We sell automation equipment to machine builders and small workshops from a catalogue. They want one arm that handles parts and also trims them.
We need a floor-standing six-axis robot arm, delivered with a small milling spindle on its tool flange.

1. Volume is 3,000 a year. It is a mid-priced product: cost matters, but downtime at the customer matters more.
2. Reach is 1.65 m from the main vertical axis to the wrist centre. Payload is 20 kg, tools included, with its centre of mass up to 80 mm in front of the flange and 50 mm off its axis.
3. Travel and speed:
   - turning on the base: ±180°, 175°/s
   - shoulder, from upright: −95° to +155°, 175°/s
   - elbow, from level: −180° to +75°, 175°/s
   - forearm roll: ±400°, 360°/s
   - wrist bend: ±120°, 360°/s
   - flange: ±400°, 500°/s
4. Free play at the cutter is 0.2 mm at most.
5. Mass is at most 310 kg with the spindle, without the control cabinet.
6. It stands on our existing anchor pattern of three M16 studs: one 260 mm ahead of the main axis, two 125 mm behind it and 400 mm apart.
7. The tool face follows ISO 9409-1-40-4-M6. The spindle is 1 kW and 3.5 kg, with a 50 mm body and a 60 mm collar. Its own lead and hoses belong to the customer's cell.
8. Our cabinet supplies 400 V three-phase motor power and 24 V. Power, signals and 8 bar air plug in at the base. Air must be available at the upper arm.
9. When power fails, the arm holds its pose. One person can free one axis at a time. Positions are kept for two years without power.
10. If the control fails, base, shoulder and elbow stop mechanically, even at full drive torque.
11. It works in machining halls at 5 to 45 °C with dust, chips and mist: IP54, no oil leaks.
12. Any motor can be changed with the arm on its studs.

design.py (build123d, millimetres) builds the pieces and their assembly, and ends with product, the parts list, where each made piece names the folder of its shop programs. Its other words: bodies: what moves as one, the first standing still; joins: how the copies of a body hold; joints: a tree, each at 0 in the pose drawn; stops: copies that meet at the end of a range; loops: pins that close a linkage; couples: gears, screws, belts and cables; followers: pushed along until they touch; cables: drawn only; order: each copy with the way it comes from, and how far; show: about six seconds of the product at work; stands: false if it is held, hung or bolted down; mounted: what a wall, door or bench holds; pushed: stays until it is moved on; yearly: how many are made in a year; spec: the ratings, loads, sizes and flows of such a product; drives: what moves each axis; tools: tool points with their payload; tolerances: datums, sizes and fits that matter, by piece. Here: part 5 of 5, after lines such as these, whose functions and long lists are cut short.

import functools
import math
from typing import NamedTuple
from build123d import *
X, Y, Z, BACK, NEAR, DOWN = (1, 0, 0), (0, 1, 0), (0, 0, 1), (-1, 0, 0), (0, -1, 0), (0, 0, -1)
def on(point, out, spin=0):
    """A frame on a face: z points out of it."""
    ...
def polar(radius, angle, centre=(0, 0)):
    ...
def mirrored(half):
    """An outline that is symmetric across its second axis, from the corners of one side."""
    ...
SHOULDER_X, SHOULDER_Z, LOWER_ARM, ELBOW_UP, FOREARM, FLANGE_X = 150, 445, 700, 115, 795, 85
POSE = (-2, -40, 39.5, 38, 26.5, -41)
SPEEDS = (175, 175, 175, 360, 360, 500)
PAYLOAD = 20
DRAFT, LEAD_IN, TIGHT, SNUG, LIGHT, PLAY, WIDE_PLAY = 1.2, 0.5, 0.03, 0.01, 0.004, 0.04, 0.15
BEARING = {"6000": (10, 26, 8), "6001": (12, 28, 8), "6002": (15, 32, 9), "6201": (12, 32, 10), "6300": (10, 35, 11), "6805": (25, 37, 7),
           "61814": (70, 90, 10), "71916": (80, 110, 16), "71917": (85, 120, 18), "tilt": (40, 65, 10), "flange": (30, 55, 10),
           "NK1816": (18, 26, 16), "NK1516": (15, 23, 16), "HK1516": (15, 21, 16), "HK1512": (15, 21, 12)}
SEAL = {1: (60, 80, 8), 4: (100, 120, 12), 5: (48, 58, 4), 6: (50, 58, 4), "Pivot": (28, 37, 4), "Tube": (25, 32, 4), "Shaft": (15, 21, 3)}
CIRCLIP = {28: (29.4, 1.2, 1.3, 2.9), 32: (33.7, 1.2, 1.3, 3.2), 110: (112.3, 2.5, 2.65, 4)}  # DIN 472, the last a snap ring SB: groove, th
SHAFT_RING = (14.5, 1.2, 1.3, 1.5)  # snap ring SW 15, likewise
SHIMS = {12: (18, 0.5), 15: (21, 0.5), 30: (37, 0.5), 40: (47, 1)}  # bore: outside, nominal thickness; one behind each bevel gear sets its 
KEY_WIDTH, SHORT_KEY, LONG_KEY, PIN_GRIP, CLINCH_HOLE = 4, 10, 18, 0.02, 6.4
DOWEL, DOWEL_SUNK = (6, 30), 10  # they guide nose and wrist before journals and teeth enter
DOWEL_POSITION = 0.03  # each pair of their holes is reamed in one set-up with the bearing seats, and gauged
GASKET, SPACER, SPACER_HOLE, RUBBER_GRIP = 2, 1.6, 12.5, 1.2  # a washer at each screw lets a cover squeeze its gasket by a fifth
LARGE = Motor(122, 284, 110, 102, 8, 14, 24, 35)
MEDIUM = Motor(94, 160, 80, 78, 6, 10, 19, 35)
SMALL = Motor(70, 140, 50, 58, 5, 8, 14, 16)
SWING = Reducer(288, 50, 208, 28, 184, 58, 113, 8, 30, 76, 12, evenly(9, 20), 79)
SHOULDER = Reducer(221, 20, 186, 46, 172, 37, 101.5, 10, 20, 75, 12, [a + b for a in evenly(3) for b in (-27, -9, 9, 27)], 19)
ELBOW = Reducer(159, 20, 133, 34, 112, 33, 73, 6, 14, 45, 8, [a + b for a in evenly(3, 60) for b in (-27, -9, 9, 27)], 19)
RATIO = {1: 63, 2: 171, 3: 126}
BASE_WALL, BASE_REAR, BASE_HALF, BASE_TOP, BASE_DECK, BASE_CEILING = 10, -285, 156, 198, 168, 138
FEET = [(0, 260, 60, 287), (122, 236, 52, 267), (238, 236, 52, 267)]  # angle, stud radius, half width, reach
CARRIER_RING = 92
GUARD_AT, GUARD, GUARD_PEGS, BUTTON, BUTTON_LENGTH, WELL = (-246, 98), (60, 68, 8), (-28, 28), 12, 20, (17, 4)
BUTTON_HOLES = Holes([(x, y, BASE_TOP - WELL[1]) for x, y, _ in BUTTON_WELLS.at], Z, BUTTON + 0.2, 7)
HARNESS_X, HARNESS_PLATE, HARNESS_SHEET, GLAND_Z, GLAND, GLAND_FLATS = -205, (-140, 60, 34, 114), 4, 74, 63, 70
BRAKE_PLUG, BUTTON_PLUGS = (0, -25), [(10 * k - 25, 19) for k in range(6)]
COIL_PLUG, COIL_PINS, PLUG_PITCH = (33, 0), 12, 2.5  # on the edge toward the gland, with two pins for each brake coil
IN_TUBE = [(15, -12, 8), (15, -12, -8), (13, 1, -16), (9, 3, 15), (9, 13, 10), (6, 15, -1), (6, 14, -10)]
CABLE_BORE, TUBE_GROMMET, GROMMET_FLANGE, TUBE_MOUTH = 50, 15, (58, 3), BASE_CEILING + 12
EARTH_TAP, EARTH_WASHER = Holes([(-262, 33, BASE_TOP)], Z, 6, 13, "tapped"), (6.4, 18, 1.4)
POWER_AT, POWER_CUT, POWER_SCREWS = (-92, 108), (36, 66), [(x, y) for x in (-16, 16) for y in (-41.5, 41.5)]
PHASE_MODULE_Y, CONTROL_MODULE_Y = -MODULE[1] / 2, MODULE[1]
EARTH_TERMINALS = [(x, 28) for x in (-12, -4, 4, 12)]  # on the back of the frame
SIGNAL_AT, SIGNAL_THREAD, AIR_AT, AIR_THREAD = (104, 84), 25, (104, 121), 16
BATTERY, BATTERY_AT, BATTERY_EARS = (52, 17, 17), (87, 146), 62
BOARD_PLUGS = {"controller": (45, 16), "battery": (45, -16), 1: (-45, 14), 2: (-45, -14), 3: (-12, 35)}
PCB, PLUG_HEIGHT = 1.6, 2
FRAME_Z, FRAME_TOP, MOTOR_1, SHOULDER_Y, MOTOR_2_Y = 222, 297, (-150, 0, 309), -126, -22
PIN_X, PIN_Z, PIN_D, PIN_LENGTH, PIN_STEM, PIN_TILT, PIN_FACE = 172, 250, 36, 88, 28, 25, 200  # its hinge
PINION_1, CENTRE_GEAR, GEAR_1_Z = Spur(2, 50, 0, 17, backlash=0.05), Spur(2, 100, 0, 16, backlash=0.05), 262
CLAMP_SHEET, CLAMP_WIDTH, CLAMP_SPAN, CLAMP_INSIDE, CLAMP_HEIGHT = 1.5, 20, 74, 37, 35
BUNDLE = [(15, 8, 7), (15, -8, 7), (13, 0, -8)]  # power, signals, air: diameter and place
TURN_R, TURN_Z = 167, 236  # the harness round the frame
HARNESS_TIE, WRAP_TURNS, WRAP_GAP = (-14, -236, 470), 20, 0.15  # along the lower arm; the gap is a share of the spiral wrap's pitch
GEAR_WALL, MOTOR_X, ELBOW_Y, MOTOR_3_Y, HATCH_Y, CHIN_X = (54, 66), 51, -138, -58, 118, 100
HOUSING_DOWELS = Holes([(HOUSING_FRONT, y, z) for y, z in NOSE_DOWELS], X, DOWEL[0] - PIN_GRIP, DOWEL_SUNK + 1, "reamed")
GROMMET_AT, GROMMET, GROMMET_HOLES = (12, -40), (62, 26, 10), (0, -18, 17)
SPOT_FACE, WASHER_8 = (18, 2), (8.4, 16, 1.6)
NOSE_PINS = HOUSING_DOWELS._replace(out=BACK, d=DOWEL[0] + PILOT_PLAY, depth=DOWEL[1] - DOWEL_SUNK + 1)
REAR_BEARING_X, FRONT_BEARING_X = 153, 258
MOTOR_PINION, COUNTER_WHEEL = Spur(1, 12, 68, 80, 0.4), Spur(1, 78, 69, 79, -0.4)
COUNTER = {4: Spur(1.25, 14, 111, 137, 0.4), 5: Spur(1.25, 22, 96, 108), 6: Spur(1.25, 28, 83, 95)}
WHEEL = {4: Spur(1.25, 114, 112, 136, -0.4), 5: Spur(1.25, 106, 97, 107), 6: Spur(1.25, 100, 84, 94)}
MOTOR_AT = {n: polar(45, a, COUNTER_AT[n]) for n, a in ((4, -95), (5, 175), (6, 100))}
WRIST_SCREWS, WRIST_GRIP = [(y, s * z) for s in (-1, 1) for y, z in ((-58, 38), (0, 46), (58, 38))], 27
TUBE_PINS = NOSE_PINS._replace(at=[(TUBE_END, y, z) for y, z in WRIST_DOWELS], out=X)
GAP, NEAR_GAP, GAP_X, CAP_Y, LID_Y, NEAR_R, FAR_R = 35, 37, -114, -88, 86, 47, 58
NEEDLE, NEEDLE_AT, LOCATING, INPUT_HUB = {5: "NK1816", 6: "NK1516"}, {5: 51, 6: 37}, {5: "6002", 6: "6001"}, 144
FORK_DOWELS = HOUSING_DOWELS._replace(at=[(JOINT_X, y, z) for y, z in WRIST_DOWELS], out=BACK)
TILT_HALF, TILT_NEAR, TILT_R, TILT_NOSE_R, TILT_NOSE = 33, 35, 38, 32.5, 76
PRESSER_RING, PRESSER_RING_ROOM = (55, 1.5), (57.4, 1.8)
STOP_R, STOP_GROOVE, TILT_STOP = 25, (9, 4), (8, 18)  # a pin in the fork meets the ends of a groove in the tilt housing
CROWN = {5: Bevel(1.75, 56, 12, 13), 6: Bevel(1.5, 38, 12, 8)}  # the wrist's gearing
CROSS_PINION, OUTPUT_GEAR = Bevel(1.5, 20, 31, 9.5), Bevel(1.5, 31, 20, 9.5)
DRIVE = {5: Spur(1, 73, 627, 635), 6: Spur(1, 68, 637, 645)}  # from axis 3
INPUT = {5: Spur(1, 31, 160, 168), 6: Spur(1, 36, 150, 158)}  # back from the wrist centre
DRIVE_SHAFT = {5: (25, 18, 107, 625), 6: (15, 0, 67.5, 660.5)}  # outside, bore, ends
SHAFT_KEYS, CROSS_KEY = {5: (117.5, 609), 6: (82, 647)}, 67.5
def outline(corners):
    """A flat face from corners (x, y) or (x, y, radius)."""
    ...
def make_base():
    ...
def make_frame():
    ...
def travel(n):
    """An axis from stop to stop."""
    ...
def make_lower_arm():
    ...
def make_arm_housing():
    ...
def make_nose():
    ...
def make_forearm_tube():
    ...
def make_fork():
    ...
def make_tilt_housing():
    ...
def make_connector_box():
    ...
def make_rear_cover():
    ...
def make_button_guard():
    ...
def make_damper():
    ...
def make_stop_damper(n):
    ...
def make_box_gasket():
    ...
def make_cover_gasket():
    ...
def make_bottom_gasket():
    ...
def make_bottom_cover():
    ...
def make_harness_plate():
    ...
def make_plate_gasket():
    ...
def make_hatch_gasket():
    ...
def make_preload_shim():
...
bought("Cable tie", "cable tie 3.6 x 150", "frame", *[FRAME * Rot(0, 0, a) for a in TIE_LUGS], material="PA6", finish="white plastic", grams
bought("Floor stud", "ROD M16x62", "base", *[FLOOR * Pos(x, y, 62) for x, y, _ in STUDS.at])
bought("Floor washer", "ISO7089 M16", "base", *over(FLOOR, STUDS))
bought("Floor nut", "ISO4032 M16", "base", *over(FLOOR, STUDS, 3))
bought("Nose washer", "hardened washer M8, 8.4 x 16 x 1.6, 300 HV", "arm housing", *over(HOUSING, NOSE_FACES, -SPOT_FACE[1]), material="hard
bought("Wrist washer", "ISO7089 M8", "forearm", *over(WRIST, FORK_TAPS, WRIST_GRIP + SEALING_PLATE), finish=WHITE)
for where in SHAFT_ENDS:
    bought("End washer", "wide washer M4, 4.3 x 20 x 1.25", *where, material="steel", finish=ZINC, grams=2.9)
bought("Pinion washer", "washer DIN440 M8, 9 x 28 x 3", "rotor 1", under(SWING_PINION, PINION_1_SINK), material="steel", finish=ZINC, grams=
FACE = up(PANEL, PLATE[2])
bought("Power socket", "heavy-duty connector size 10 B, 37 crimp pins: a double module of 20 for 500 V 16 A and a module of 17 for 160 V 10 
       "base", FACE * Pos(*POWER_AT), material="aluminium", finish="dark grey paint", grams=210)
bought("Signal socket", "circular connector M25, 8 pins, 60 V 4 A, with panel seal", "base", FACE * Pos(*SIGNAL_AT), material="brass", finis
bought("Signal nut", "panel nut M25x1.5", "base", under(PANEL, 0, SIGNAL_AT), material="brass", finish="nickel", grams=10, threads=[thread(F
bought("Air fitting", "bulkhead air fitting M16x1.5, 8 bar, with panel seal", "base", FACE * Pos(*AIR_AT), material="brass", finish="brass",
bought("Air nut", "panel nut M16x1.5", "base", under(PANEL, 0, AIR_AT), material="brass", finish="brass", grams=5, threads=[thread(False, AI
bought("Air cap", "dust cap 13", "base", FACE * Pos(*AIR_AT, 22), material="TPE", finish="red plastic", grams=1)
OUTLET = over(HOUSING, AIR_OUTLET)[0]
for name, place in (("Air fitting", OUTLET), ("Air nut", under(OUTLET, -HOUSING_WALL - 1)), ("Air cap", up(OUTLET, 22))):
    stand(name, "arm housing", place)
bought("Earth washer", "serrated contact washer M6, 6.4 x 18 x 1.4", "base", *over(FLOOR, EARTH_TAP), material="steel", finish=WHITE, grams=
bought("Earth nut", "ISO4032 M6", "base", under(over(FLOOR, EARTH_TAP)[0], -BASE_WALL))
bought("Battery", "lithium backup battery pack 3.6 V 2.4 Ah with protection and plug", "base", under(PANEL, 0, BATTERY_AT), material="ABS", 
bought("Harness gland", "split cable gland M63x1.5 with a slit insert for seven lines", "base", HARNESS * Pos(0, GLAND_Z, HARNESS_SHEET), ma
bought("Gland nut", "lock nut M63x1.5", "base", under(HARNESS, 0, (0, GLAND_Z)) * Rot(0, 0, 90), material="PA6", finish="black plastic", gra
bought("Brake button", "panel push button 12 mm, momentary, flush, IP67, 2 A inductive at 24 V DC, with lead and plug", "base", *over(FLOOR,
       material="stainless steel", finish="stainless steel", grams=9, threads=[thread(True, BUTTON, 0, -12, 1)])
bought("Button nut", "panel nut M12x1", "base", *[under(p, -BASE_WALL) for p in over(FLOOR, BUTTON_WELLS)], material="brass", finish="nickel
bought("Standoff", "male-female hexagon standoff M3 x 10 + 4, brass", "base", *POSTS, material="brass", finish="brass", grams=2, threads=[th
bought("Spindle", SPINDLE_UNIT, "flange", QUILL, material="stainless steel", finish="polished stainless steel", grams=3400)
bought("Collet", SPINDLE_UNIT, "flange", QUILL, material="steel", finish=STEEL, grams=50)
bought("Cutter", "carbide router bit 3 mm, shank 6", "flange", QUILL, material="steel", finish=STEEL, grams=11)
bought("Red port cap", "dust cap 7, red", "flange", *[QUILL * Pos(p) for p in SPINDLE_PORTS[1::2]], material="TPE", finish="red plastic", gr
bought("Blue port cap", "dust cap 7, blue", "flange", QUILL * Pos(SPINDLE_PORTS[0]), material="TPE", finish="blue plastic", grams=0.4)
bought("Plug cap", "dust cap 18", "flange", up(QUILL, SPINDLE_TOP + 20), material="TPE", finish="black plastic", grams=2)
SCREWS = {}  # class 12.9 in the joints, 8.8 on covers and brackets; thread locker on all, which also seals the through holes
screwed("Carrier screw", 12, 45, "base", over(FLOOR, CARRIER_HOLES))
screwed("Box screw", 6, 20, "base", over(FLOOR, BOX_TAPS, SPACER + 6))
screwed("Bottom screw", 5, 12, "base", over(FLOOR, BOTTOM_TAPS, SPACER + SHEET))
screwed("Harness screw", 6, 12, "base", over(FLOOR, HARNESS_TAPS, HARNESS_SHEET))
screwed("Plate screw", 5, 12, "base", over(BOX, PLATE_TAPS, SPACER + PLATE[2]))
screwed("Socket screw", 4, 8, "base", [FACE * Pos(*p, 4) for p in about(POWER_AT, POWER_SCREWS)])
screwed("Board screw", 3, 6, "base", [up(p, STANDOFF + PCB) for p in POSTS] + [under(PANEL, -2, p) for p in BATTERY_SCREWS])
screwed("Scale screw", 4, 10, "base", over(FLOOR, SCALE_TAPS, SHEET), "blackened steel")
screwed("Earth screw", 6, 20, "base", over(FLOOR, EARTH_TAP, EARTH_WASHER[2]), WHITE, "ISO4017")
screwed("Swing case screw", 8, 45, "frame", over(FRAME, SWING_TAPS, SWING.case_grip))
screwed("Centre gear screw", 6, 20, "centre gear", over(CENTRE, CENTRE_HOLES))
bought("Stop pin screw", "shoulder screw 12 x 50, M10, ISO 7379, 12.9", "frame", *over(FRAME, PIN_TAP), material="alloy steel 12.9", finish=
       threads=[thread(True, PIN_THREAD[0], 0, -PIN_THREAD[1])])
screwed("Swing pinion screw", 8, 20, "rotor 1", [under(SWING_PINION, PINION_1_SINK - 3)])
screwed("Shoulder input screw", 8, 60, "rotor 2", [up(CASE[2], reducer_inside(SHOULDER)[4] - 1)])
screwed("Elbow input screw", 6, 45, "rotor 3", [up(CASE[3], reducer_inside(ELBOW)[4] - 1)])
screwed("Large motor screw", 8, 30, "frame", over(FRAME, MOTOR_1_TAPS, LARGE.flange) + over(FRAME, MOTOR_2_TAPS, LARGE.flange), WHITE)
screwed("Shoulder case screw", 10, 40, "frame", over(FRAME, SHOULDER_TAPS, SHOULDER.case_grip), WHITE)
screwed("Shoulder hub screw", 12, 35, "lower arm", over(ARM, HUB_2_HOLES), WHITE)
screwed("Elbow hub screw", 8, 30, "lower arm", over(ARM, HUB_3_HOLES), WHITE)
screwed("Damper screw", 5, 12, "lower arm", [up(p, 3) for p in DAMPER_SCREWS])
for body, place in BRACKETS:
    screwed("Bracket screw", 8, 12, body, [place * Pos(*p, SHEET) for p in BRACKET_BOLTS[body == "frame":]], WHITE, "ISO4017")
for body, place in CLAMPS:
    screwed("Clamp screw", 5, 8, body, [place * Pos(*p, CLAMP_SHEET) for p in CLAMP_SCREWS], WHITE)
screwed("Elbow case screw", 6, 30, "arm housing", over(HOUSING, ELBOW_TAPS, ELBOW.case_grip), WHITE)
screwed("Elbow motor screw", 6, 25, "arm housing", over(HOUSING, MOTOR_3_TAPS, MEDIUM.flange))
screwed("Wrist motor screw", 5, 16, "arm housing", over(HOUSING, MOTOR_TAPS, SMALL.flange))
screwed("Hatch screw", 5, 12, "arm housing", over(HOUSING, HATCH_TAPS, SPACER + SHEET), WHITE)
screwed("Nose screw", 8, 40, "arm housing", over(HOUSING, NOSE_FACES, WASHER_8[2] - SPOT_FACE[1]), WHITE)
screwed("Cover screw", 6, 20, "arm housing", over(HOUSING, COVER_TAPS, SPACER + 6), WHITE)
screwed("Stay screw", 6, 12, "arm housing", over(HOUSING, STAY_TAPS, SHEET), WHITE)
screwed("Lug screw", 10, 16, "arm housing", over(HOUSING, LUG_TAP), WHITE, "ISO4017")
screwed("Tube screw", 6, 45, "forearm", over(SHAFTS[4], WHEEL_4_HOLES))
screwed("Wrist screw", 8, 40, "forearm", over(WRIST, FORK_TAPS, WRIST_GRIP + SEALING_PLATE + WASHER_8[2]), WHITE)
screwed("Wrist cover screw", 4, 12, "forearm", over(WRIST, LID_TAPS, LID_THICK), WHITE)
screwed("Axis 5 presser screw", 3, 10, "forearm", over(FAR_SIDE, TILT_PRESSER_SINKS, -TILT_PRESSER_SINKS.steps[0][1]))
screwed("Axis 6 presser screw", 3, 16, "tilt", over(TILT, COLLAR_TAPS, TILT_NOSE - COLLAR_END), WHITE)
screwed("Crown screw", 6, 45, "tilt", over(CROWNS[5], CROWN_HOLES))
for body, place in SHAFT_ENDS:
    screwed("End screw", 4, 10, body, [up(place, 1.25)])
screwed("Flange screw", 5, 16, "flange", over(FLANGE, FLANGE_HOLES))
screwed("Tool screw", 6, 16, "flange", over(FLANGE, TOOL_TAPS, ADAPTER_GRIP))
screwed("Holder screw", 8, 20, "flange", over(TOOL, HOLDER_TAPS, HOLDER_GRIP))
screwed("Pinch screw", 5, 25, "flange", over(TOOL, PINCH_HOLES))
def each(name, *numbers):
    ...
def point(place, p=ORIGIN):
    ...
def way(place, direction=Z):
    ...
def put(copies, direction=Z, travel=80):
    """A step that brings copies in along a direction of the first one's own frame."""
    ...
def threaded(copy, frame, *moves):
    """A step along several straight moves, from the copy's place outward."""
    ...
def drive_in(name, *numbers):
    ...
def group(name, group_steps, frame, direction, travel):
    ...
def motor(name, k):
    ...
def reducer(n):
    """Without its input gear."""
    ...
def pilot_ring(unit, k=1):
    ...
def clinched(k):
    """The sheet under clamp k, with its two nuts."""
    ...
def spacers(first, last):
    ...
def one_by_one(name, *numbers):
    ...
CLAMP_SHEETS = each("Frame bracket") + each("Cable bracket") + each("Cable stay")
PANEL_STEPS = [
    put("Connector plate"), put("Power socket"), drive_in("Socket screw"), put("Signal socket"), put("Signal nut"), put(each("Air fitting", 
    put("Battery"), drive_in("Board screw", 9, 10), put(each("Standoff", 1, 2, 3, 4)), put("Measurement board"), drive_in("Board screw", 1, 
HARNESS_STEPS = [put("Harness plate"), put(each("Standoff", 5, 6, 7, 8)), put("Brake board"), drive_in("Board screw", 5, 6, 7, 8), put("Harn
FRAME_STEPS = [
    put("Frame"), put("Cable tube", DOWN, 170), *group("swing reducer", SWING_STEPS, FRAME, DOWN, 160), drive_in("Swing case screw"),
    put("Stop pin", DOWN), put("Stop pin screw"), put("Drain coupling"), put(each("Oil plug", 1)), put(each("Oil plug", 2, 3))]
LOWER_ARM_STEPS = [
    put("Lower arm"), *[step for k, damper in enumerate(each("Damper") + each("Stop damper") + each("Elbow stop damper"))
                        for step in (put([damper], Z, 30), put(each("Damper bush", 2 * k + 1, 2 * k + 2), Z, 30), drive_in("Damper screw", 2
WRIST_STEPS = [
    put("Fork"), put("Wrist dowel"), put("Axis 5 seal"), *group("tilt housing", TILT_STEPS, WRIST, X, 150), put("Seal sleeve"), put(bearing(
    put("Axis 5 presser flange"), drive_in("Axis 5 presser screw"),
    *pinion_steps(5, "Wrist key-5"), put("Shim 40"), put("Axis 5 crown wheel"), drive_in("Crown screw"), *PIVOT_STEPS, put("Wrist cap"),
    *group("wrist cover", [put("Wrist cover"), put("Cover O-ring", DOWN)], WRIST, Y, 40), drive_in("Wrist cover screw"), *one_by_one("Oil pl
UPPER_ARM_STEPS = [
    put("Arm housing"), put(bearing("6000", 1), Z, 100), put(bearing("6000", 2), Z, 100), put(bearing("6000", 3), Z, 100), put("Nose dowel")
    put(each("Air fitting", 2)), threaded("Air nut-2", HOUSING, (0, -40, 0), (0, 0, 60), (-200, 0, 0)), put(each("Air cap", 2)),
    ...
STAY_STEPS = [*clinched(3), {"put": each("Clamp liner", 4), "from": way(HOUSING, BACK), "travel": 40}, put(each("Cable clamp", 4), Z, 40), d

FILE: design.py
ORDER = [
    put("Base"), *one_by_one("Oil plug", 13), put("Axis 1 seal"), put(f"O-ring {CARRIER_RING}"), put("Brake button"), put("Earth washer"), drive_in("Earth screw"),
    *[threaded(nut, FLOOR, (0, 0, -45), (-100, 0, 0)) for nut in each("Button nut") + each("Earth nut")], put("Button guard"), put("Calibration plate"), drive_in("Scale screw"),
    *group("frame", FRAME_STEPS, FRAME, Z, 100), drive_in("Carrier screw"),
    *group("swing motor", [put(motor("Large motor", 1)), pilot_ring(LARGE), put("Swing pinion", DOWN), put("Pinion washer"), drive_in("Swing pinion screw")], FRAME, Z, 80),
    drive_in("Large motor screw", 1, 2, 3, 4),
    *group("shoulder reducer", [put(reducer(2)), pilot_ring(SHOULDER)], FRAME, NEAR, 110), drive_in("Shoulder case screw"),
    *group("shoulder motor", [put(motor("Large motor", 2)), pilot_ring(LARGE, 2), put("Shoulder reducer input"), drive_in("Shoulder input screw")], FRAME, Y, 170),
    drive_in("Large motor screw", 5, 6, 7, 8),
    *group("lower arm", LOWER_ARM_STEPS, ARM, NEAR, 100), drive_in("Shoulder hub screw"),
    *group("upper arm", UPPER_ARM_STEPS, HOUSING, Y, 100), drive_in("Elbow hub screw"),
    put("Sealing plate"), *group("wrist", WRIST_STEPS, WRIST, X, 60),
    *[threaded(f"{name}-{k}", WRIST, (-back, 0, 0), (0, y, 2 * z)) for name, back in (("Wrist washer", 10), ("Wrist screw", 41)) for k, (y, z) in enumerate(WRIST_SCREWS, 1)],
    *[step for k in range(3) for step in group(f"bracket {k + 1}", clinched(k), FRAME, NEAR, 80)], drive_in("Bracket screw"),
    {"put": each("Clamp liner", 1, 2, 3), "from": way(FRAME, NEAR), "travel": 40}, put(each("Cable clamp", 1, 2, 3), Z, 40), drive_in("Clamp screw", *range(1, 7)), {"put": each("Cable tie"), "in_place": "tied"},
    *group("cable stay", STAY_STEPS, HOUSING, X, 40), drive_in("Stay screw"),
    threaded("Tube grommet-1", FRAME, (0, 0, 25), (0, 150, 0)), *group("harness plate", HARNESS_STEPS, HARNESS, Z, 120), drive_in("Harness screw"),
    put("Bottom gasket"), spacers(19, 26), put("Bottom cover"), drive_in("Bottom screw"),
    put("Box gasket"), spacers(1, 4), put("Connector box"), drive_in("Box screw"),
    put("Plate gasket"), spacers(5, 10), *group("connector panel", PANEL_STEPS, BOX, Z, 60), drive_in("Plate screw"),
    put("Cover gasket"), spacers(11, 14), put("Rear cover"), drive_in("Cover screw"), put("Hatch gasket"), spacers(15, 18), put("Motor hatch"), drive_in("Hatch screw"),
    *group("adapter", [put("Spindle adapter"), put(each("Tool dowel", 1), DOWN)], FLANGE, Z, 40), drive_in("Tool screw"),
    *group("spindle clamp", [put("Spindle clamp"), put(each("Tool dowel", 2))], TOOL, X, 40), drive_in("Holder screw"),
    put(each("Spindle") + each("Collet"), Z, 200), drive_in("Pinch screw"), put("Cutter", DOWN), put("Red port cap"), put("Blue port cap"), put("Plug cap"),
    put("Floor stud", DOWN), *[threaded(f"{name}-{k}", FLOOR * Rot(0, 0, foot[0]), (0, 0, 35), (500, 0, 0)) for name in ("Floor washer", "Floor nut") for k, foot in enumerate(FEET, 1)]]


# ======== Cables

ORANGE, GREY = "#f0501e plastic", "grey plastic"
SHOULDER_LOOP = [[(76, -198, 304), (149, -222, 344)], [(72, -188, 315), (132, -240, 358)], [(80, -184, 294), (148, -206, 347)]]
# Every lead to the connector plate lies in a loop, so that the plate comes 180 mm out of the box with all plugs in
SERVICE_LOOPS = [
    [(-288, 69, 144), (-318, -24, 174), (-322, -53, 135), (-301, -48, 96)],  # power, upper arm
    [(-284, 31, 127), (-285, -30, 179), (-310, -80, 140), (-308, -68, 89)],  # resolvers, upper arm
    [(-286, -109, 149), (-253, -122, 136), (-253, -134, 62), (-298, -79, 37)],  # air
    [(-314, 113, 120), (-270, 133, 100), (-265, 101, 33), (-281, 17, 61)],  # power, axis 1
    [(-295, 0, 138), (-328, -37, 109), (-335, 6, 50), (-304, 30, 52)],  # power, axis 2
    [(-310, 31, 134), (-300, 60, 182), (-295, 114, 155), (-285, 71, 77)],  # resolver, axis 1
    [(-294, -10, 147), (-286, -88, 99), (-287, -63, 40), (-273, -6, 44)],  # resolver, axis 2
]
BRAKE_LOOP = [(-325, 58, 162), (-328, -17, 165), (-311, -38, 125), (-265, 42, 48)]
EARTH_LOOP = [(-305, 102, 101), (-291, 94, 67), (-306, 64, 51), (-345, 28, 113)]
# Behind the gland the brake pairs leave their power lines under a shrunk boot, and end in one keyed plug
COIL_LEADS = [(3, 3, (1, 2), [(-256, 29, 85)]), (4, 3, (3, 4), [(-245, 30, 78)]), (0, 5, (5, 12), [(-268, 22, 99)])]  # line in the tube, diameter, first and last pin, way


def via(body, place, p, direction):
    return [body, point(place, p), way(place, direction)]


def cable(d, finish, *through):
    return {"d": d, "finish": finish, "through": list(through)}


def in_frame(p, direction):
    return via("frame", FRAME, p, direction)


def in_housing(p, direction):
    return via("arm housing", HOUSING, p, direction)


def from_socket(x, y):
    return via("base", FACE * Pos(*POWER_AT), (x, y, -16), DOWN)


def at_board(plug, direction=Z, pin=0):
    return via("base", COPIES["Measurement board"][0][1] * Pos(*BOARD_PLUGS[plug]), (0, pin, PLUG_HEIGHT), direction)


def under_box_top(x):
    return via("base", FLOOR, (x, EARTH_TAP.at[0][1], BASE_TOP - BASE_WALL - 3), X)


def plugged(n, k):
    """The end of a cable in the power (0) or resolver (1) plug of a motor."""
    size = LARGE if n < 3 else MEDIUM if n == 3 else SMALL
    return via("frame" if n < 3 else "arm housing", MOTORS[n] * motor_sockets(size)[k], (0, 0, 5), DOWN)


def service_loop(start, bights, end, stations=12):
    (first, heading), (last, arrival) = [[Vector(point(FLOOR.inverse(), v)) for v in station[1:]] for station in (start, end)]
    line = Edge.make_spline([first, *map(Vector, bights), last], [heading, arrival], scale=False)
    return [start, *[via("base", FLOOR, line.position_at(k / stations), line.tangent_at(k / stations)) for k in range(1, stations)], end]


def behind_gland(k, direction):
    return via("base", FLOOR * slack_loop()[0], (*IN_TUBE[k][1:], -32), direction)


def coil_lead(k, d, pins, bights):
    middle = PLUG_PITCH * (sum(pins) - COIL_PINS - 1) / 2
    return cable(d, GREY, *service_loop(behind_gland(k, DOWN), bights, via("base", BRAKES * Pos(*COIL_PLUG), (0, middle, PLUG_HEIGHT), DOWN)))


def through_axis_1(k, start):
    """From the connector plate into the frame. The line twists between the gland and the grommet at the top of the cable tube, by 180 degrees a metre at most."""
    _, x, y = IN_TUBE[k]
    in_box = service_loop(start, SERVICE_LOOPS[k], behind_gland(k, Z))
    in_drum = [via("base", FLOOR * section, (x, y, 0), Z) for section in slack_loop()]
    return [*in_box, *in_drum, *[in_frame((x, y, z), Z) for z in (FRAME_TOP - TUBE_GROMMET, FRAME_TOP + 8)]]


def bundled(k, body, place, p, direction, outward):
    """Line k's point in the bundle whose middle passes p."""
    ahead = Vector(direction).normalized()
    left = Vector(outward).cross(ahead).normalized()
    left *= -1 if body == "frame" else 1
    return via(body, place, tuple(Vector(p) + left * BUNDLE[k][1] + ahead.cross(left) * BUNDLE[k][2]), direction)


def clamped(k, number):
    return bundled(k, *CLAMPS[number], (0, 0, CLAMP_HEIGHT / 2), Y if number == 1 else NEAR, DOWN if number == 3 else Z)


def along_arm(k):
    return [clamped(k, 1), bundled(k, "lower arm", ARM, HARNESS_TIE, Z, NEAR), clamped(k, 2)]


def spiral_wrap():
    """The black wrap round the orange line; its turns are drawn as rings"""
    _, points, directions = zip(*along_arm(0))
    line = Edge.make_spline([Vector(p) for p in points], [Vector(v) for v in directions], scale=False)
    turns = [[(k + end) / (WRAP_TURNS + 2) for end in (1, 2 - WRAP_GAP)] for k in range(WRAP_TURNS)]
    return [cable(BUNDLE[0][0] + 2, RUBBER, *[via("lower arm", WORLD, line.position_at(t), line.tangent_at(t)) for t in turn]) for turn in turns]


def harness_tie():
    """The tie round the three lines and its tail are drawn as cords"""
    loop, place = outline(mirrored([(0, -22.5, 7.5), (28.5, 16, 9)])).outer_wire(), ARM * on(HARNESS_TIE, DOWN)
    return [cable(2.4, "black plastic", *[via("lower arm", place, loop.position_at(k / 12.2), loop.tangent_at(k / 12.2)) for k in range(13)]),
            cable(3.6, "black plastic", via("lower arm", place, (20, 7, 0), X), via("lower arm", place, (37, 7, -5), (1, 0, -0.7)))]


def break_out(k, aside=0):
    return in_housing((-68, GROMMET_AT[0] + GROMMET_HOLES[k] + aside, -8), (-0.2, 0, 1))


def harness(k):
    """One of the three lines from the connector panel into the arm housing: painted round the frame, in a black sleeve under the nose."""
    d, finish = BUNDLE[k][0], RUBBER if k else ORANGE
    y = GROMMET_AT[0] + GROMMET_HOLES[k]
    start = [from_socket(0, -20), at_board(3), via("base", FACE, (*AIR_AT, -16), DOWN)][k]
    out = [bundled(k, "frame", FRAME, (-12, 85, 375), Y, (1, 0, 0.6)), bundled(k, "frame", FRAME, (0, 175, 305), (-0.3, 0.2, -1), (0.6, 1, 0))]
    turn = [bundled(k, "frame", FRAME, (*polar(TURN_R, a), TURN_Z - sag), (*polar(1, a + 90), 0), (*polar(1, a), 0)) for a, sag in ((120, 0), (150, 3), (180, 5), (211, 0), (240, 0))]
    shoulder = [*map(in_frame, SHOULDER_LOOP[k], ((1, -0.4, 0.75), (0.8, -0.3, 1))), bundled(k, "lower arm", ARM, (14, -240, -10), (0.45, 0, 1), NEAR)]
    elbow = [bundled(k, "arm housing", HOUSING, *row) for row in (((95, -290, 8), (0.2, -0.15, 1), (0.6, -1, 0)), ((180, -232, 81), (0.7, 1, 0.05), (1, -0.7, -0.6)), ((243, -113, 58), (0.15, 1, -0.35), (1, -0.3, 0)))]
    chin = [in_housing((168, y - 4, -72) if k == 2 else (177, y, -78), BACK), *[in_housing((x, y, GROMMET_AT[1]), BACK) for x in (CHIN_X, CHIN_X - 12)], in_housing((-4, y, -67), BACK)]
    end = [in_housing((-70, 34, -8), (-0.3, 0.2, 1)), via("arm housing", OUTLET, (0, 0, -16), Z)] if k == 2 else [break_out(k)]
    line = through_axis_1(k, start)
    gland = line.index(behind_gland(k, Z))  # where the brake pairs of axes 3 to 6 branch off the orange line
    return [cable(d, finish, *line[:gland + 1]), cable(d, finish, *line[gland:], *out, turn[0]),
            cable(d, WHITE, *turn, clamped(k, 0)), cable(d, finish, clamped(k, 0), *shoulder, clamped(k, 1)),
            cable(d, finish, *along_arm(k)),
            cable(d, finish, clamped(k, 2), *elbow), cable(d, RUBBER, elbow[-1], clamped(k, 3), *chin, *end)]


def frame_motor_cable(n, k):
    start = at_board(n) if k else from_socket(20 * n - 30, 0)
    if n == 1:
        rise = [in_frame((14 + 12 * k, 66, 420), (0, 0.3, 1)), in_frame((12 + 12 * k, 70, 500 + 16 * k), (-0.1, 0, 1))]
    else:
        rise = [in_frame((40 + 8 * k, 90, 385 - 14 * k), (0, 1, 0.5)), in_frame((40, 165 + 22 * k, 435), (0, 1, 0.4))]
    return cable(6 if k else 9, WHITE, *through_axis_1(2 + n + 2 * k, start), *rise, plugged(n, k))


def housing_motor_cable(n, k):
    if n == 3:
        notch = MOTORS[3] * Rot(0, 0, 45) * Pos(0, 5 - 10 * k, MEDIUM.length)
        rise = [in_housing((-66, 22 + 16 * k, 40), (0.5, 1, 0.25)), via("arm housing", notch, (59, 0, -13), Z), via("arm housing", notch, (38, 0, 8), BACK)]
    else:
        y, z = MOTOR_AT[n]
        rise = [in_housing((-96, y / 2 + 8 * k, 42), (-0.7, y / 70, 0.8)), in_housing((-118, y + 7 * k, z - 14 - 18 * k), Z)]
    return cable(4 if k else 6, GREY if k else ORANGE, break_out(k, 2 * n - 9), *rise, plugged(n, k))


CABLES = [
    *[piece for k in range(3) for piece in harness(k)],
    *spiral_wrap(), *harness_tie(),
    *[frame_motor_cable(n, k) for n in (1, 2) for k in (0, 1)],
    *[housing_motor_cable(n, k) for n in (3, 4, 5, 6) for k in (0, 1)],
    cable(6, GREY, via("base", FACE, (*SIGNAL_AT, -16), DOWN), via("base", PANEL, (70, 88, -44), BACK), at_board("controller", DOWN)),
    *[cable(1.2, finish, via("base", PANEL, (BATTERY_AT[0] - 18, BATTERY_AT[1] + y, -BATTERY[2]), DOWN), via("base", PANEL, (54, 136 + y, -34), (-1, -0.8, 0)), at_board("battery", DOWN, -y / 4))
      for y, finish in ((5, "red plastic"), (-5, "black plastic"))],
    cable(6, GREY, *service_loop(from_socket(0, CONTROL_MODULE_Y), BRAKE_LOOP, via("base", BRAKES, (*BRAKE_PLUG, PLUG_HEIGHT), DOWN))),
    *[coil_lead(*lead) for lead in COIL_LEADS],
    *[cable(1.4, finish, via("base", button, (0, -pin, -BUTTON_LENGTH), DOWN), via("base", BRAKES, (x + pin, y + 24, 26), NEAR), via("base", BRAKES, (x + pin, y, PLUG_HEIGHT), DOWN))
      for button, (x, y) in zip(over(FLOOR, BUTTON_HOLES), BUTTON_PLUGS) for pin, finish in ((-1.25, "red plastic"), (1.25, "black plastic"))],
    cable(4, "green plastic", *service_loop(from_socket(*EARTH_TERMINALS[1]), EARTH_LOOP, under_box_top(BASE_REAR)), under_box_top(EARTH_TAP.at[0][0] - 5))]


def placed(name, part):
    return [place * part for _, place in COPIES[name]]

def screws(name):
    return placed(name, make_screw(*SCREWS[name]))


if __name__ == "__main__":
    assembly = Compound(children=[
        *placed("Base", make_base()),  # Base
        *placed("Connector box", make_connector_box()),  # Connector box
        *placed("Box gasket", make_box_gasket()),  # Box gasket
        *placed("Connector plate", make_connector_plate()),  # Connector plate
        *placed("Button guard", make_button_guard()),  # Button guard
        *placed("Measurement board", make_measurement_board()),  # Measurement board
        *placed("Brake board", make_brake_board()),  # Brake board
        *placed("Harness plate", make_harness_plate()),  # Harness plate
        *placed("Bottom cover", make_bottom_cover()),  # Bottom cover
        *placed("Bottom gasket", make_bottom_gasket()),  # Bottom gasket
        *placed("Calibration plate", make_calibration_plate()),  # Calibration plate
        *placed("Frame", make_frame()),  # Frame
        *placed("Cable tube", make_cable_tube()),  # Cable tube
        *placed("Tube grommet", make_tube_grommet()),  # Tube grommet
        *placed("Stop pin", make_stop_pin()),  # Stop pin
        *placed("Centre gear", make_centre_gear()),  # Centre gear
        *placed("Swing pinion", make_swing_pinion()),  # Swing pinion
        *placed("Lower arm", make_lower_arm()),  # Lower arm
        *placed("Damper", make_damper()),  # Damper
        *placed("Stop damper", make_stop_damper(2)),  # Stop damper
        *placed("Elbow stop damper", make_stop_damper(3)),  # Elbow stop damper
        *placed("Frame bracket", make_frame_bracket()),  # Frame bracket
        *placed("Cable bracket", make_cable_bracket()),  # Cable bracket
        *placed("Cable clamp", make_cable_clamp()),  # Cable clamp
        *placed("Arm housing", make_arm_housing()),  # Arm housing
        *placed("Nose", make_nose()),  # Nose
        *placed("Rear cover", make_rear_cover()),  # Rear cover
        *placed("Cover gasket", make_cover_gasket()),  # Cover gasket
        *placed("Motor hatch", make_motor_hatch()),  # Motor hatch
        *placed("Cable stay", make_cable_stay()),  # Cable stay
        *placed("Grommet", make_grommet()),  # Grommet
        *placed("Forearm tube", make_forearm_tube()),  # Forearm tube
        *placed("Sealing plate", make_sealing_plate()),  # Sealing plate
        *placed("Fork", make_fork()),  # Fork
        *placed("Wrist cover", make_wrist_cover()),  # Wrist cover
        *placed("Wrist cap", make_wrist_cap()),  # Wrist cap
        *placed("Pivot sleeve", make_pivot_sleeve()),  # Pivot sleeve
        *placed("Tilt housing", make_tilt_housing()),  # Tilt housing
        *placed("Seal sleeve", make_seal_sleeve()),  # Seal sleeve
        *placed("Axis 5 presser flange", make_tilt_presser()),  # Axis 5 presser flange
        *placed("Axis 6 presser flange", make_flange_presser()),  # Axis 6 presser flange
        *placed("Cross shaft", make_cross_shaft()),  # Cross shaft
        *placed("Output gear", make_output_gear()),  # Output gear
        *placed("Tool flange", make_tool_flange()),  # Tool flange
        *placed("Spindle adapter", make_spindle_adapter()),  # Spindle adapter
        *placed("Spindle clamp", make_spindle_clamp()),  # Spindle clamp
        *placed("Motor pinion", make_motor_pinion()),  # Motor pinion
        *placed("Counter wheel", make_counter_wheel()),  # Counter wheel
        *placed("Axis 4 countershaft", make_countershaft(4)),  # Axis 4 countershaft
        *placed("Axis 4 wheel", make_wheel(4)),  # Axis 4 wheel
        *placed("Pinion pin", make_pin(3 + 2 * TIGHT, 14)),  # Pinion pin
        *placed("Wheel key", make_key(SHORT_KEY)),  # Wheel key
        *placed("Axis 5 countershaft", make_countershaft(5)),  # Axis 5 countershaft
        *placed("Axis 5 wheel", make_wheel(5)),  # Axis 5 wheel
        *placed("Axis 6 countershaft", make_countershaft(6)),  # Axis 6 countershaft
        *placed("Axis 6 wheel", make_wheel(6)),  # Axis 6 wheel
        *placed("Axis 5 drive shaft", make_drive_shaft(5)),  # Axis 5 drive shaft
        *placed("Axis 5 drive gear", make_drive_gear(5)),  # Axis 5 drive gear
        *placed("Axis 5 input gear", make_input_gear(5)),  # Axis 5 input gear
        *placed("Axis 5 pinion shaft", make_pinion_shaft(5)),  # Axis 5 pinion shaft
        *placed("Axis 5 crown wheel", make_crown_wheel(5)),  # Axis 5 crown wheel
        *placed("Axis 6 drive shaft", make_drive_shaft(6)),  # Axis 6 drive shaft
        *placed("Axis 6 drive gear", make_drive_gear(6)),  # Axis 6 drive gear
        *placed("Axis 6 input gear", make_input_gear(6)),  # Axis 6 input gear
        *placed("Axis 6 pinion shaft", make_pinion_shaft(6)),  # Axis 6 pinion shaft
        *placed("Axis 6 crown wheel", make_crown_wheel(6)),  # Axis 6 crown wheel
        *placed("Preload shim", make_preload_shim()),  # Preload shim
        *placed("Plate gasket", make_plate_gasket()),  # Plate gasket
        *placed("Hatch gasket", make_hatch_gasket()),  # Hatch gasket
        *placed("Clamp liner", make_clamp_liner()),  # Clamp liner
        *placed("Clinch nut", make_clinch_nut()),  # Clinch nut
        *placed("Gasket spacer", make_washer(6.4, 12, SPACER)),  # Gasket spacer
        *placed("Damper bush", make_damper_bush()),  # Damper bush
        *placed("Wrist key", make_key(LONG_KEY)),  # Wrist key
        *placed("Shim 12", make_washer(12, *SHIMS[12])),  # Shim 12
        *placed("Shim 15", make_washer(15, *SHIMS[15])),  # Shim 15
        *placed("Shim 30", make_washer(30, *SHIMS[30])),  # Shim 30
        *placed("Shim 40", make_washer(40, *SHIMS[40])),  # Shim 40
        *placed("Tilt stop", make_pin(*TILT_STOP)),  # Tilt stop
        *placed("Large motor case", make_motor_case(LARGE)),  # Large motor case
        *placed("Large motor lid", make_motor_lid(LARGE)),  # Large motor lid
        *placed("Large motor stator", make_stator(LARGE)),  # Large motor stator
        *placed("Large motor rotor", make_rotor(LARGE)),  # Large motor rotor
        *placed("Large motor brake", make_brake(LARGE)),  # Large motor brake
        *placed("Large motor resolver", make_resolver(LARGE)),  # Large motor resolver
        *placed("Large motor bearing", make_motor_bearing(LARGE)),  # Large motor bearing
        *placed("O-ring 107", make_o_ring(107)),  # O-ring 107
        *placed("Elbow motor case", make_motor_case(MEDIUM)),  # Elbow motor case
        *placed("Elbow motor lid", make_motor_lid(MEDIUM)),  # Elbow motor lid
        *placed("Elbow motor stator", make_stator(MEDIUM)),  # Elbow motor stator
        *placed("Elbow motor rotor", make_rotor(MEDIUM)),  # Elbow motor rotor
        *placed("Elbow motor brake", make_brake(MEDIUM)),  # Elbow motor brake
        *placed("Elbow motor resolver", make_resolver(MEDIUM)),  # Elbow motor resolver
        *placed("Elbow motor bearing", make_motor_bearing(MEDIUM)),  # Elbow motor bearing
        *placed("O-ring 77", make_o_ring(77)),  # O-ring 77
        *placed("Wrist motor case", make_motor_case(SMALL)),  # Wrist motor case
        *placed("Wrist motor lid", make_motor_lid(SMALL)),  # Wrist motor lid
        *placed("Wrist motor stator", make_stator(SMALL)),  # Wrist motor stator
        *placed("Wrist motor rotor", make_rotor(SMALL)),  # Wrist motor rotor
        *placed("Wrist motor brake", make_brake(SMALL)),  # Wrist motor brake
        *placed("Wrist motor resolver", make_resolver(SMALL)),  # Wrist motor resolver
        *placed("Wrist motor bearing", make_motor_bearing(SMALL)),  # Wrist motor bearing
        *placed("O-ring 47", make_o_ring(47)),  # O-ring 47
        *placed("O-ring 205", make_o_ring(205)),  # O-ring 205
        *placed("Swing reducer case", make_reducer_case(SWING)),  # Swing reducer case
        *placed("Swing reducer carrier", make_reducer_carrier(SWING)),  # Swing reducer carrier
        *placed("Swing reducer disc", make_cycloid_disc(SWING)),  # Swing reducer disc
        *placed("Swing reducer crankshaft", make_crankshaft(SWING)),  # Swing reducer crankshaft
        *placed("Swing reducer bearing", make_main_bearing(SWING)),  # Swing reducer bearing
        *placed("Swing reducer seal", make_reducer_seal(SWING)),  # Swing reducer seal
        *placed("Swing reducer input", make_reducer_input(SWING)),  # Swing reducer input
        *placed("Swing reducer outer ring", make_bearing_ring("61814", outer=True)),  # Swing reducer outer ring
        *placed("Swing reducer inner ring", make_bearing_ring("61814", outer=False)),  # Swing reducer inner ring
        *placed("O-ring 183", make_o_ring(183)),  # O-ring 183
        *placed("Shoulder reducer case", make_reducer_case(SHOULDER)),  # Shoulder reducer case
        *placed("Shoulder reducer carrier", make_reducer_carrier(SHOULDER)),  # Shoulder reducer carrier
        *placed("Shoulder reducer disc", make_cycloid_disc(SHOULDER)),  # Shoulder reducer disc
        *placed("Shoulder reducer crankshaft", make_crankshaft(SHOULDER)),  # Shoulder reducer crankshaft
        *placed("Shoulder reducer bearing", make_main_bearing(SHOULDER)),  # Shoulder reducer bearing
        *placed("Shoulder reducer seal", make_reducer_seal(SHOULDER)),  # Shoulder reducer seal
        *placed("Shoulder reducer input", make_reducer_input(SHOULDER, LARGE, MOTOR_2_Y - SHOULDER_Y)),  # Shoulder reducer input
        *placed("O-ring 130", make_o_ring(130)),  # O-ring 130
        *placed("Elbow reducer case", make_reducer_case(ELBOW)),  # Elbow reducer case
        *placed("Elbow reducer carrier", make_reducer_carrier(ELBOW)),  # Elbow reducer carrier
        *placed("Elbow reducer disc", make_cycloid_disc(ELBOW)),  # Elbow reducer disc
        *placed("Elbow reducer crankshaft", make_crankshaft(ELBOW)),  # Elbow reducer crankshaft
        *placed("Elbow reducer bearing", make_main_bearing(ELBOW)),  # Elbow reducer bearing
        *placed("Elbow reducer seal", make_reducer_seal(ELBOW)),  # Elbow reducer seal
        *placed("Elbow reducer input", make_reducer_input(ELBOW, MEDIUM, MOTOR_3_Y - ELBOW_Y)),  # Elbow reducer input
        *placed("Bearing 6000 outer ring", make_bearing_ring("6000", outer=True)),  # Bearing 6000 outer ring
        *placed("Bearing 6000 inner ring", make_bearing_ring("6000", outer=False)),  # Bearing 6000 inner ring
        *placed("Bearing 61814 outer ring", make_bearing_ring("61814", outer=True)),  # Bearing 61814 outer ring
        *placed("Bearing 61814 inner ring", make_bearing_ring("61814", outer=False)),  # Bearing 61814 inner ring
        *placed("Bearing 71916 outer ring", make_bearing_ring("71916", outer=True)),  # Bearing 71916 outer ring
        *placed("Bearing 71916 inner ring", make_bearing_ring("71916", outer=False)),  # Bearing 71916 inner ring
        *placed("Bearing 71917 outer ring", make_bearing_ring("71917", outer=True)),  # Bearing 71917 outer ring
        *placed("Bearing 71917 inner ring", make_bearing_ring("71917", outer=False)),  # Bearing 71917 inner ring
        *placed("Bearing 6805 outer ring", make_bearing_ring("6805", outer=True)),  # Bearing 6805 outer ring
        *placed("Bearing 6805 inner ring", make_bearing_ring("6805", outer=False)),  # Bearing 6805 inner ring
        *placed("Bearing 6001 outer ring", make_bearing_ring("6001", outer=True)),  # Bearing 6001 outer ring
        *placed("Bearing 6001 inner ring", make_bearing_ring("6001", outer=False)),  # Bearing 6001 inner ring
        *placed("Bearing 6002 outer ring", make_bearing_ring("6002", outer=True)),  # Bearing 6002 outer ring
        *placed("Bearing 6002 inner ring", make_bearing_ring("6002", outer=False)),  # Bearing 6002 inner ring
        *placed("Bearing 6201 outer ring", make_bearing_ring("6201", outer=True)),  # Bearing 6201 outer ring
        *placed("Bearing 6201 inner ring", make_bearing_ring("6201", outer=False)),  # Bearing 6201 inner ring
        *placed("Bearing 6300 outer ring", make_bearing_ring("6300", outer=True)),  # Bearing 6300 outer ring
        *placed("Bearing 6300 inner ring", make_bearing_ring("6300", outer=False)),  # Bearing 6300 inner ring
        *placed("Bearing NK1816", make_needle_bearing("NK1816")),  # Bearing NK1816
        *placed("Bearing NK1516", make_needle_bearing("NK1516")),  # Bearing NK1516
        *placed("Bearing HK1516", make_needle_bearing("HK1516")),  # Bearing HK1516
        *placed("Bearing HK1512", make_needle_bearing("HK1512")),  # Bearing HK1512
        *placed("Bearing tilt outer ring", make_bearing_ring("tilt", outer=True)),  # Bearing tilt outer ring
        *placed("Bearing tilt inner ring", make_bearing_ring("tilt", outer=False)),  # Bearing tilt inner ring
        *placed("Bearing flange outer ring", make_bearing_ring("flange", outer=True)),  # Bearing flange outer ring
        *placed("Bearing flange inner ring", make_bearing_ring("flange", outer=False)),  # Bearing flange inner ring
        *placed("Axis 1 seal", make_seal(*SEAL[1])),  # Axis 1 seal
        *placed("Axis 4 seal", make_seal(*SEAL[4])),  # Axis 4 seal
        *placed("Axis 5 seal", make_seal(*SEAL[5])),  # Axis 5 seal
        *placed("Axis 6 seal", make_seal(*SEAL[6])),  # Axis 6 seal
        *placed("Pivot seal", make_seal(*SEAL["Pivot"])),  # Pivot seal
        *placed("Tube seal", make_seal(*SEAL["Tube"])),  # Tube seal
        *placed("Shaft seal", make_seal(*SEAL["Shaft"])),  # Shaft seal
        *placed("Circlip 28", make_circlip(28)),  # Circlip 28
        *placed("Circlip 32", make_circlip(32)),  # Circlip 32
        *placed("Nose circlip", make_snap_ring(CIRCLIP[110], -1)),  # Nose circlip
        *placed("Shaft circlip", make_snap_ring(SHAFT_RING, 1)),  # Shaft circlip
        *placed("Presser O-ring", make_o_ring(*PRESSER_RING)),  # Presser O-ring
        *placed("Cover O-ring", make_o_ring(96.8)),  # Cover O-ring
        *placed("O-ring 53", make_o_ring(53)),  # O-ring 53
        *placed("O-ring 92", make_o_ring(92)),  # O-ring 92
        *placed("Nose dowel", make_pin(*DOWEL)),  # Nose dowel
        *placed("Wrist dowel", make_pin(*DOWEL)),  # Wrist dowel
        *placed("Flange dowel", make_pin(4, 14)),  # Flange dowel
        *placed("Tool dowel", make_pin(6, 12)),  # Tool dowel
        *placed("Oil plug", make_oil_plug()),  # Oil plug
        *placed("Hole plug", make_oil_plug()),  # Hole plug
        *placed("Drain coupling", make_drain_coupling()),  # Drain coupling
        *placed("Cable tie", make_cable_tie()),  # Cable tie
        *placed("Floor stud", make_pin(16, -62)),  # Floor stud
        *placed("Floor washer", make_washer(17, 30, 3)),  # Floor washer
        *placed("Floor nut", make_nut(16, 24, 14.8)),  # Floor nut
        *placed("Nose washer", make_washer(*WASHER_8)),  # Nose washer
        *placed("Wrist washer", make_washer(*WASHER_8)),  # Wrist washer
        *placed("End washer", make_washer(4.3, 20, 1.25)),  # End washer
        *placed("Pinion washer", make_washer(9, 28, 3)),  # Pinion washer
        *placed("Power socket", make_power_socket()),  # Power socket
        *placed("Signal socket", make_signal_socket()),  # Signal socket
        *placed("Signal nut", make_nut(SIGNAL_THREAD, 30, 4)),  # Signal nut
        *placed("Air fitting", make_air_fitting()),  # Air fitting
        *placed("Air nut", make_nut(AIR_THREAD, 20, 4)),  # Air nut
        *placed("Air cap", make_dust_cap(13)),  # Air cap
        *placed("Earth washer", make_washer(*EARTH_WASHER)),  # Earth washer
        *placed("Earth nut", make_nut(6, 10, 5.2)),  # Earth nut
        *placed("Battery", make_battery()),  # Battery
        *placed("Harness gland", make_harness_gland()),  # Harness gland
        *placed("Gland nut", make_nut(GLAND, GLAND_FLATS, 6)),  # Gland nut
        *placed("Brake button", make_brake_button()),  # Brake button
        *placed("Button nut", make_nut(BUTTON, 14, 3)),  # Button nut
        *placed("Standoff", make_standoff()),  # Standoff
        *placed("Spindle", make_spindle()),  # Spindle
        *placed("Collet", make_collet()),  # Collet
        *placed("Cutter", make_cutter()),  # Cutter
        *placed("Red port cap", make_dust_cap(7)),  # Red port cap
        *placed("Blue port cap", make_dust_cap(7)),  # Blue port cap
        *placed("Plug cap", make_dust_cap(18)),  # Plug cap
        *screws("Carrier screw"),  # Carrier screw
        *screws("Box screw"),  # Box screw
        *screws("Bottom screw"),  # Bottom screw
        *screws("Harness screw"),  # Harness screw
        *screws("Plate screw"),  # Plate screw
        *screws("Socket screw"),  # Socket screw
        *screws("Board screw"),  # Board screw
        *screws("Scale screw"),  # Scale screw
        *screws("Earth screw"),  # Earth screw
        *screws("Swing case screw"),  # Swing case screw
        *screws("Centre gear screw"),  # Centre gear screw
        *placed("Stop pin screw", make_shoulder_screw()),  # Stop pin screw
        *screws("Swing pinion screw"),  # Swing pinion screw
        *screws("Shoulder input screw"),  # Shoulder input screw
        *screws("Elbow input screw"),  # Elbow input screw
        *screws("Large motor screw"),  # Large motor screw
        *screws("Shoulder case screw"),  # Shoulder case screw
        *screws("Shoulder hub screw"),  # Shoulder hub screw
        *screws("Elbow hub screw"),  # Elbow hub screw
        *screws("Damper screw"),  # Damper screw
        *screws("Bracket screw"),  # Bracket screw
        *screws("Clamp screw"),  # Clamp screw
        *screws("Elbow case screw"),  # Elbow case screw
        *screws("Elbow motor screw"),  # Elbow motor screw
        *screws("Wrist motor screw"),  # Wrist motor screw
        *screws("Hatch screw"),  # Hatch screw
        *screws("Nose screw"),  # Nose screw
        *screws("Cover screw"),  # Cover screw
        *screws("Stay screw"),  # Stay screw
        *screws("Lug screw"),  # Lug screw
        *screws("Tube screw"),  # Tube screw
        *screws("Wrist screw"),  # Wrist screw
        *screws("Wrist cover screw"),  # Wrist cover screw
        *screws("Axis 5 presser screw"),  # Axis 5 presser screw
        *screws("Axis 6 presser screw"),  # Axis 6 presser screw
        *screws("Crown screw"),  # Crown screw
        *screws("End screw"),  # End screw
        *screws("Flange screw"),  # Flange screw
        *screws("Tool screw"),  # Tool screw
        *screws("Holder screw"),  # Holder screw
        *screws("Pinch screw"),  # Pinch screw
    ])


def hinge(name, parent, child, place, direction=Z, at=ORIGIN):
    return {"name": name, "type": "hinge", "on": parent, "moves": child, "at": point(place, at), "axis": way(place, direction)}


# The spindle clears the robot over all of axis 2 with the forearm raised, and over all of axis 5 when it is turned aside.
# The far forward end of axis 2 needs a pedestal, as the elbow itself dips below the floor there.
CLEARED_BY = {2: {"axis 3": -90}, 5: {"axis 6": 101}}


def axis(n, *where):
    others = {f"axis {k}": 0 for k in range(1, 7) if k != n} | CLEARED_BY.get(n, {})
    return hinge(f"axis {n}", *where) | {"range": [end - POSE[n - 1] for end in travel(n)], "after": others}


def move(angles, seconds):
    return {"move": {f"axis {n}": angle - drawn for n, (angle, drawn) in enumerate(zip(angles, POSE), 1)}, "seconds": seconds}


def couple(follows, drive, ratio, follower, driver, **more):
    return {"follows": follows, "drive": drive, "ratio": ratio, "between": [follower, driver], **more}


# motor, its copy, rated and peak torque at the joint: the lesser of what the motor gives and what reducer, teeth, bearings and hubs bear
DRIVES = [("Large motor", 1, 1100, 2900), ("Large motor", 2, 1225, 3060), ("Elbow motor", 1, 410, 1030), ("Wrist motor", 1, 90, 220), ("Wrist motor", 2, 45, 90), ("Wrist motor", 3, 18, 35)]
BODIES = {"base": []}

for name, copies in COPIES.items():
    for k, (body, _) in enumerate(copies, 1):
        BODIES.setdefault(body, []).append(f"{name}-{k}")

product = {
    "name": "Six-axis industrial robot arm, 20 kg at 1.65 m, with milling spindle",
    "yearly": 3000,
    "pieces": PIECES,
    "bodies": BODIES,
    # Flange sealant lies under the nose, on both faces of the sealing plate and behind the seal sleeve; it holds nothing and is not listed
    "joins": [
        *BEARING_FITS,
        *[[f"{a}-1", f"{b}-1", "press"] for a, b in (
            ("Cable tube", "Frame"), ("Swing pinion", "Large motor rotor"), ("Elbow reducer input", "Elbow motor rotor"), ("Pivot sleeve", "Fork"), ("Wrist cap", "Fork"),
            ("Axis 1 seal", "Base"), ("Axis 4 seal", "Nose"), ("Axis 5 seal", "Fork"), ("Axis 6 seal", "Axis 6 presser flange"), ("Pivot seal", "Tilt housing"),
            ("Tube seal", "Forearm tube"), ("Shaft seal", "Axis 5 drive shaft"), ("Tilt stop", "Fork"), ("Tube grommet", "Cable tube"),
            ("Button guard", "Base"), ("Grommet", "Arm housing"), ("Flange dowel", "Tool flange"), ("Tool dowel", "Spindle adapter"))],
        ["Tube seal-2", "Axis 4 wheel-1", "press"], ["Shaft seal-2", "Axis 5 drive shaft-1", "press"], ["Tool dowel-2", "Spindle clamp-1", "press"], ["Spindle-1", "Spindle clamp-1", "clamp"],
        ["Cutter-1", "Collet-1", "press"],  # the collet clamps the cutter; its slits and nut are drawn as one solid
        *[[nut, CLAMP_SHEETS[k // 2], "press"] for k, nut in enumerate(each("Clinch nut"))],
        *[[f"Counter wheel-{n - 3}", f"Axis {n} countershaft-1", "press"] for n in COUNTERS],
        *[[f"Air cap-{k}", f"Air fitting-{k}", "press"] for k in (1, 2)],
        ["Shoulder reducer input-1", "Large motor rotor-2", "press"],
        *[[cap, "Spindle-1", "press"] for cap in each("Red port cap") + each("Blue port cap") + each("Plug cap")],
        *[[dowel, "Arm housing-1", "press"] for dowel in each("Nose dowel")],
        *[[dowel, "Fork-1", "press"] for dowel in each("Wrist dowel")],
        *[[f"Pinion pin-{k}", f"{name}-{k}", "press"] for name in ("Motor pinion", "Wrist motor rotor") for k in (1, 2, 3)],
        *[[f"Motor pinion-{k}", f"Wrist motor rotor-{k}", "glue"] for k in (1, 2, 3)],
        *[[tie, "Frame-1", "tie"] for tie in each("Cable tie")],
        *[[f"Axis {n} {gear}-1", f"Axis {n} {shaft}-1", "press"] for n in PINIONS for gear, shaft in (("drive gear", "drive shaft"), ("input gear", "pinion shaft"))]],
    # The controller ends every range. Beyond it axis 1 meets its stop pin, axes 2 and 3 their dampers, and axis 5 the ends of its groove.
    "joints": [
        axis(1, "base", "frame", FRAME, Z, (0, 0, BASE_DECK)), axis(2, "frame", "lower arm", ARM, Y, (0, SHOULDER_Y, 0)), axis(3, "lower arm", "arm housing", HOUSING, Y, (0, ELBOW_Y, 0)),
        axis(4, "arm housing", "forearm", TUBE, X, (FRONT_BEARING_X, 0, 0)), axis(5, "forearm", "tilt", WRIST, Y), axis(6, "tilt", "flange", FLANGE, Z, (0, 0, TILT_NOSE)),
        hinge("stop pin", "frame", "stop pin", FRAME, X, (PIN_X, 0, PIN_Z)) | {"range": [-PIN_TILT, PIN_TILT]},
        hinge("centre gear", "frame", "centre gear", CENTRE), hinge("rotor 1", "frame", "rotor 1", MOTORS[1]), hinge("rotor 2", "frame", "rotor 2", MOTORS[2]), hinge("rotor 3", "arm housing", "rotor 3", MOTORS[3]),
        *[hinge(f"rotor {n}", "arm housing", f"rotor {n}", up(MOTOR_PINIONS[n], MOTOR_X)) for n in COUNTERS],
        *[hinge(f"countershaft {n}", "arm housing", f"countershaft {n}", up(COUNTERS[n], COUNTER[n].start)) for n in COUNTERS],
        *[hinge(f"drive shaft {n}", "forearm", f"drive shaft {n}", up(SHAFTS[n], DRIVE[n].start)) for n in PINIONS],
        *[hinge(f"pinion {n}", "forearm", f"pinion {n}", up(PINIONS[n], INPUT_HUB), DOWN) for n in PINIONS],
        # Wheels 5 and 6 are pressed and keyed on their drive shafts, and the crown wheel on the cross shaft, which runs in the fork's pivot sleeve.
        *[hinge(f"wheel {n}", "arm housing", f"wheel {n}", up(SHAFTS[n], SHAFT_KEYS[n][0])) for n in PINIONS],
        hinge("cross shaft", "tilt", "cross shaft", up(CROSS, GAP), DOWN), hinge("crown wheel", "forearm", "crown wheel", up(CROSS, CROSS_KEY), DOWN)],
    "stops": [*[{"joint": "stop pin", "at": side * PIN_TILT, "between": ["Stop pin-1", "Frame-1"]} for side in (-1, 1)],
              *[{"joint": f"axis {n}", "at": end - POSE[n - 1], "between": [stop, lug]}
                for n, stops, lug in ((2, each("Stop damper"), "Frame-1"), (3, each("Elbow stop damper"), "Arm housing-1"), (5, each("Tilt stop", 1, 1), "Tilt housing-1"))
                for end, stop in zip(travel(n), stops)]],
    "followers": [{"joint": "stop pin", "between": ["Stop pin-1", "Base-1"], "pushed": True}],  # its weight swings it back
    # The wrist is coupled: the cross shaft's key carries the turn of axis 5 into the train of 6, the drive shafts' keys that of axis 4 into the trains of 5 and 6.
    "loops": [{"between": ["cross shaft", "crown wheel"], "at": point(CROSS, (BEARING["6201"][0] / 2 + 0.5, 0, CROSS_KEY)), "axis": way(CROSS)},
              *[{"between": [f"drive shaft {n}", f"wheel {n}"], "at": point(SHAFTS[n], (DRIVE_SHAFT[n][0] / 2 + 0.5, 0, SHAFT_KEYS[n][0])), "axis": way(SHAFTS[n])} for n in PINIONS]],
    "couples": [
        couple("centre gear", "axis 1", -RATIO[1], "Swing reducer input-1", "Swing reducer carrier-1", unit=True),
        couple("rotor 1", "centre gear", -CENTRE_GEAR.teeth / PINION_1.teeth, "Swing pinion-1", "Centre gear-1"),
        couple("rotor 2", "axis 2", RATIO[2], "Shoulder reducer input-1", "Shoulder reducer carrier-1", unit=True),
        couple("rotor 3", "axis 3", -RATIO[3], "Elbow reducer input-1", "Elbow reducer carrier-1", unit=True),
        couple("cross shaft", "axis 6", OUTPUT_GEAR.teeth / OUTPUT_GEAR.mate, "Cross shaft-1", "Output gear-1"),
        *[couple(f"pinion {n}", drive, hand * CROWN[n].teeth / CROWN[n].mate, f"Axis {n} pinion shaft-1", f"Axis {n} crown wheel-1") for n, drive, hand in ((5, "axis 5", 1), (6, "crown wheel", -1))],
        *[couple(f"drive shaft {n}", f"pinion {n}", -INPUT[n].teeth / DRIVE[n].teeth, f"Axis {n} drive gear-1", f"Axis {n} input gear-1") for n in PINIONS],
        *[couple(f"countershaft {n}", "axis 4" if n == 4 else f"wheel {n}", -WHEEL[n].teeth / COUNTER[n].teeth, f"Axis {n} countershaft-1", f"Axis {n} wheel-1") for n in COUNTERS],
        *[couple(f"rotor {n}", f"countershaft {n}", -COUNTER_WHEEL.teeth / MOTOR_PINION.teeth, f"Motor pinion-{n - 3}", f"Counter wheel-{n - 3}") for n in COUNTERS]],
    # The motor of axis 6 turns with axis 4 as well as with axis 5
    "drives": [{"joint": f"axis {n}", "by": [f"{name} stator-{k}", f"{name} rotor-{k}"], "rated": rated, "peak": peak, "speed": SPEEDS[n - 1], "brake": True} | ({"with": f"axis {n - 1}"} if n > 4 else {})
               for n, (name, k, rated, peak) in enumerate(DRIVES, 1)],
    "tools": [{"on": "Tool flange-1", "at": point(FLANGE, (0, 0, FLANGE_X)), "payload_kg": PAYLOAD}],
    # The controller stands in its own cabinet, with the fuse of every rail; its stop button brakes the motors, drops the brakes and then opens the contactors.
    # Rails: six inverter outputs of 3 x 400 V at the power socket (11 A for axes 1 and 2, 4.5 A for axis 3, 2 A for axes 4 to 6; 2.7 times that for a second);
    #   24 V 4 A for the brakes at the power socket; 24 V 0.3 A at the signal socket, which the measurement board steps down to 15 V 0.15 A and 5 V 0.2 A;
    #   3.6 V from the battery, which keeps the turn counters while the cabinet is off (0.1 mA, two and a half years).
    # Motors: three phases, earth, brake pair and thermistor pair in one cable each; axes 1 and 2 straight from the power socket, axes 3 to 6 out of the orange line.
    # Power socket, one wire a contact: A1 to A18 the phases of axes 1 to 6; B1 to B12 their thermistor pairs; B13 to B15 HAND, RELEASE and GND for J1 of the brake board.
    #   A19, A20, B16 and B17 are spare. The brake pairs don't reach the socket: they end in J8 of the brake board, pins 1 to 12 for axes 1 to 6.
    # Brakes: the cabinet's release output feeds all coils through the brake board's diodes, or a brake button feeds one. The buttons have their 24 V only while
    #   the cabinet's release key is held, with the motors off.
    #   The release output is a bare contact, and a 39 V suppressor lies across each coil, so that its current dies in some 25 ms.
    # Resolvers: excitation, sine and cosine from the measurement board; axes 1 and 2 by their own cables, axes 3 to 6 out of the black line. RS-485 to the cabinet.
    # Earth: the socket's earth bar has a terminal for each of the three power lines, and one for the lead to the stud in the base.
    # Air: a hose from the panel to the outlet on the arm housing.
    # The spindle's plug and ports are capped: its converter, lead and hoses belong to the cell.
    "cables": CABLES,
    "tolerances": {name: {"features": [{"at": point(on(p, holes.out), (0, 0, -5)), "size": "H6", "position": DOWEL_POSITION} for p in holes.at]}
                   for name, holes in (("Arm housing", HOUSING_DOWELS), ("Nose", NOSE_PINS), ("Fork", FORK_DOWELS), ("Forearm tube", TUBE_PINS))},
    "order": ORDER,
    "show": [
        move((-37, 10, 14.5, 0, -4.5, 0), 1.4), move((-37, 32, 12.5, 0, -24.5, 0), 0.8), move((33, 32, 12.5, 0, -24.5, 0), 1.5) | {"steady": True},
        move((48, 5, -20.5, 88, -98, -85), 1.3), move(POSE, 1.4)],
    "stands": False,
    "mounted": ["Base-1", *each("Floor stud")],  # the studs go on into the foundation
    "spec": {"grams": 276000, "volts": 400},  # 272 kg, and 4 kg of spindle and holder
}
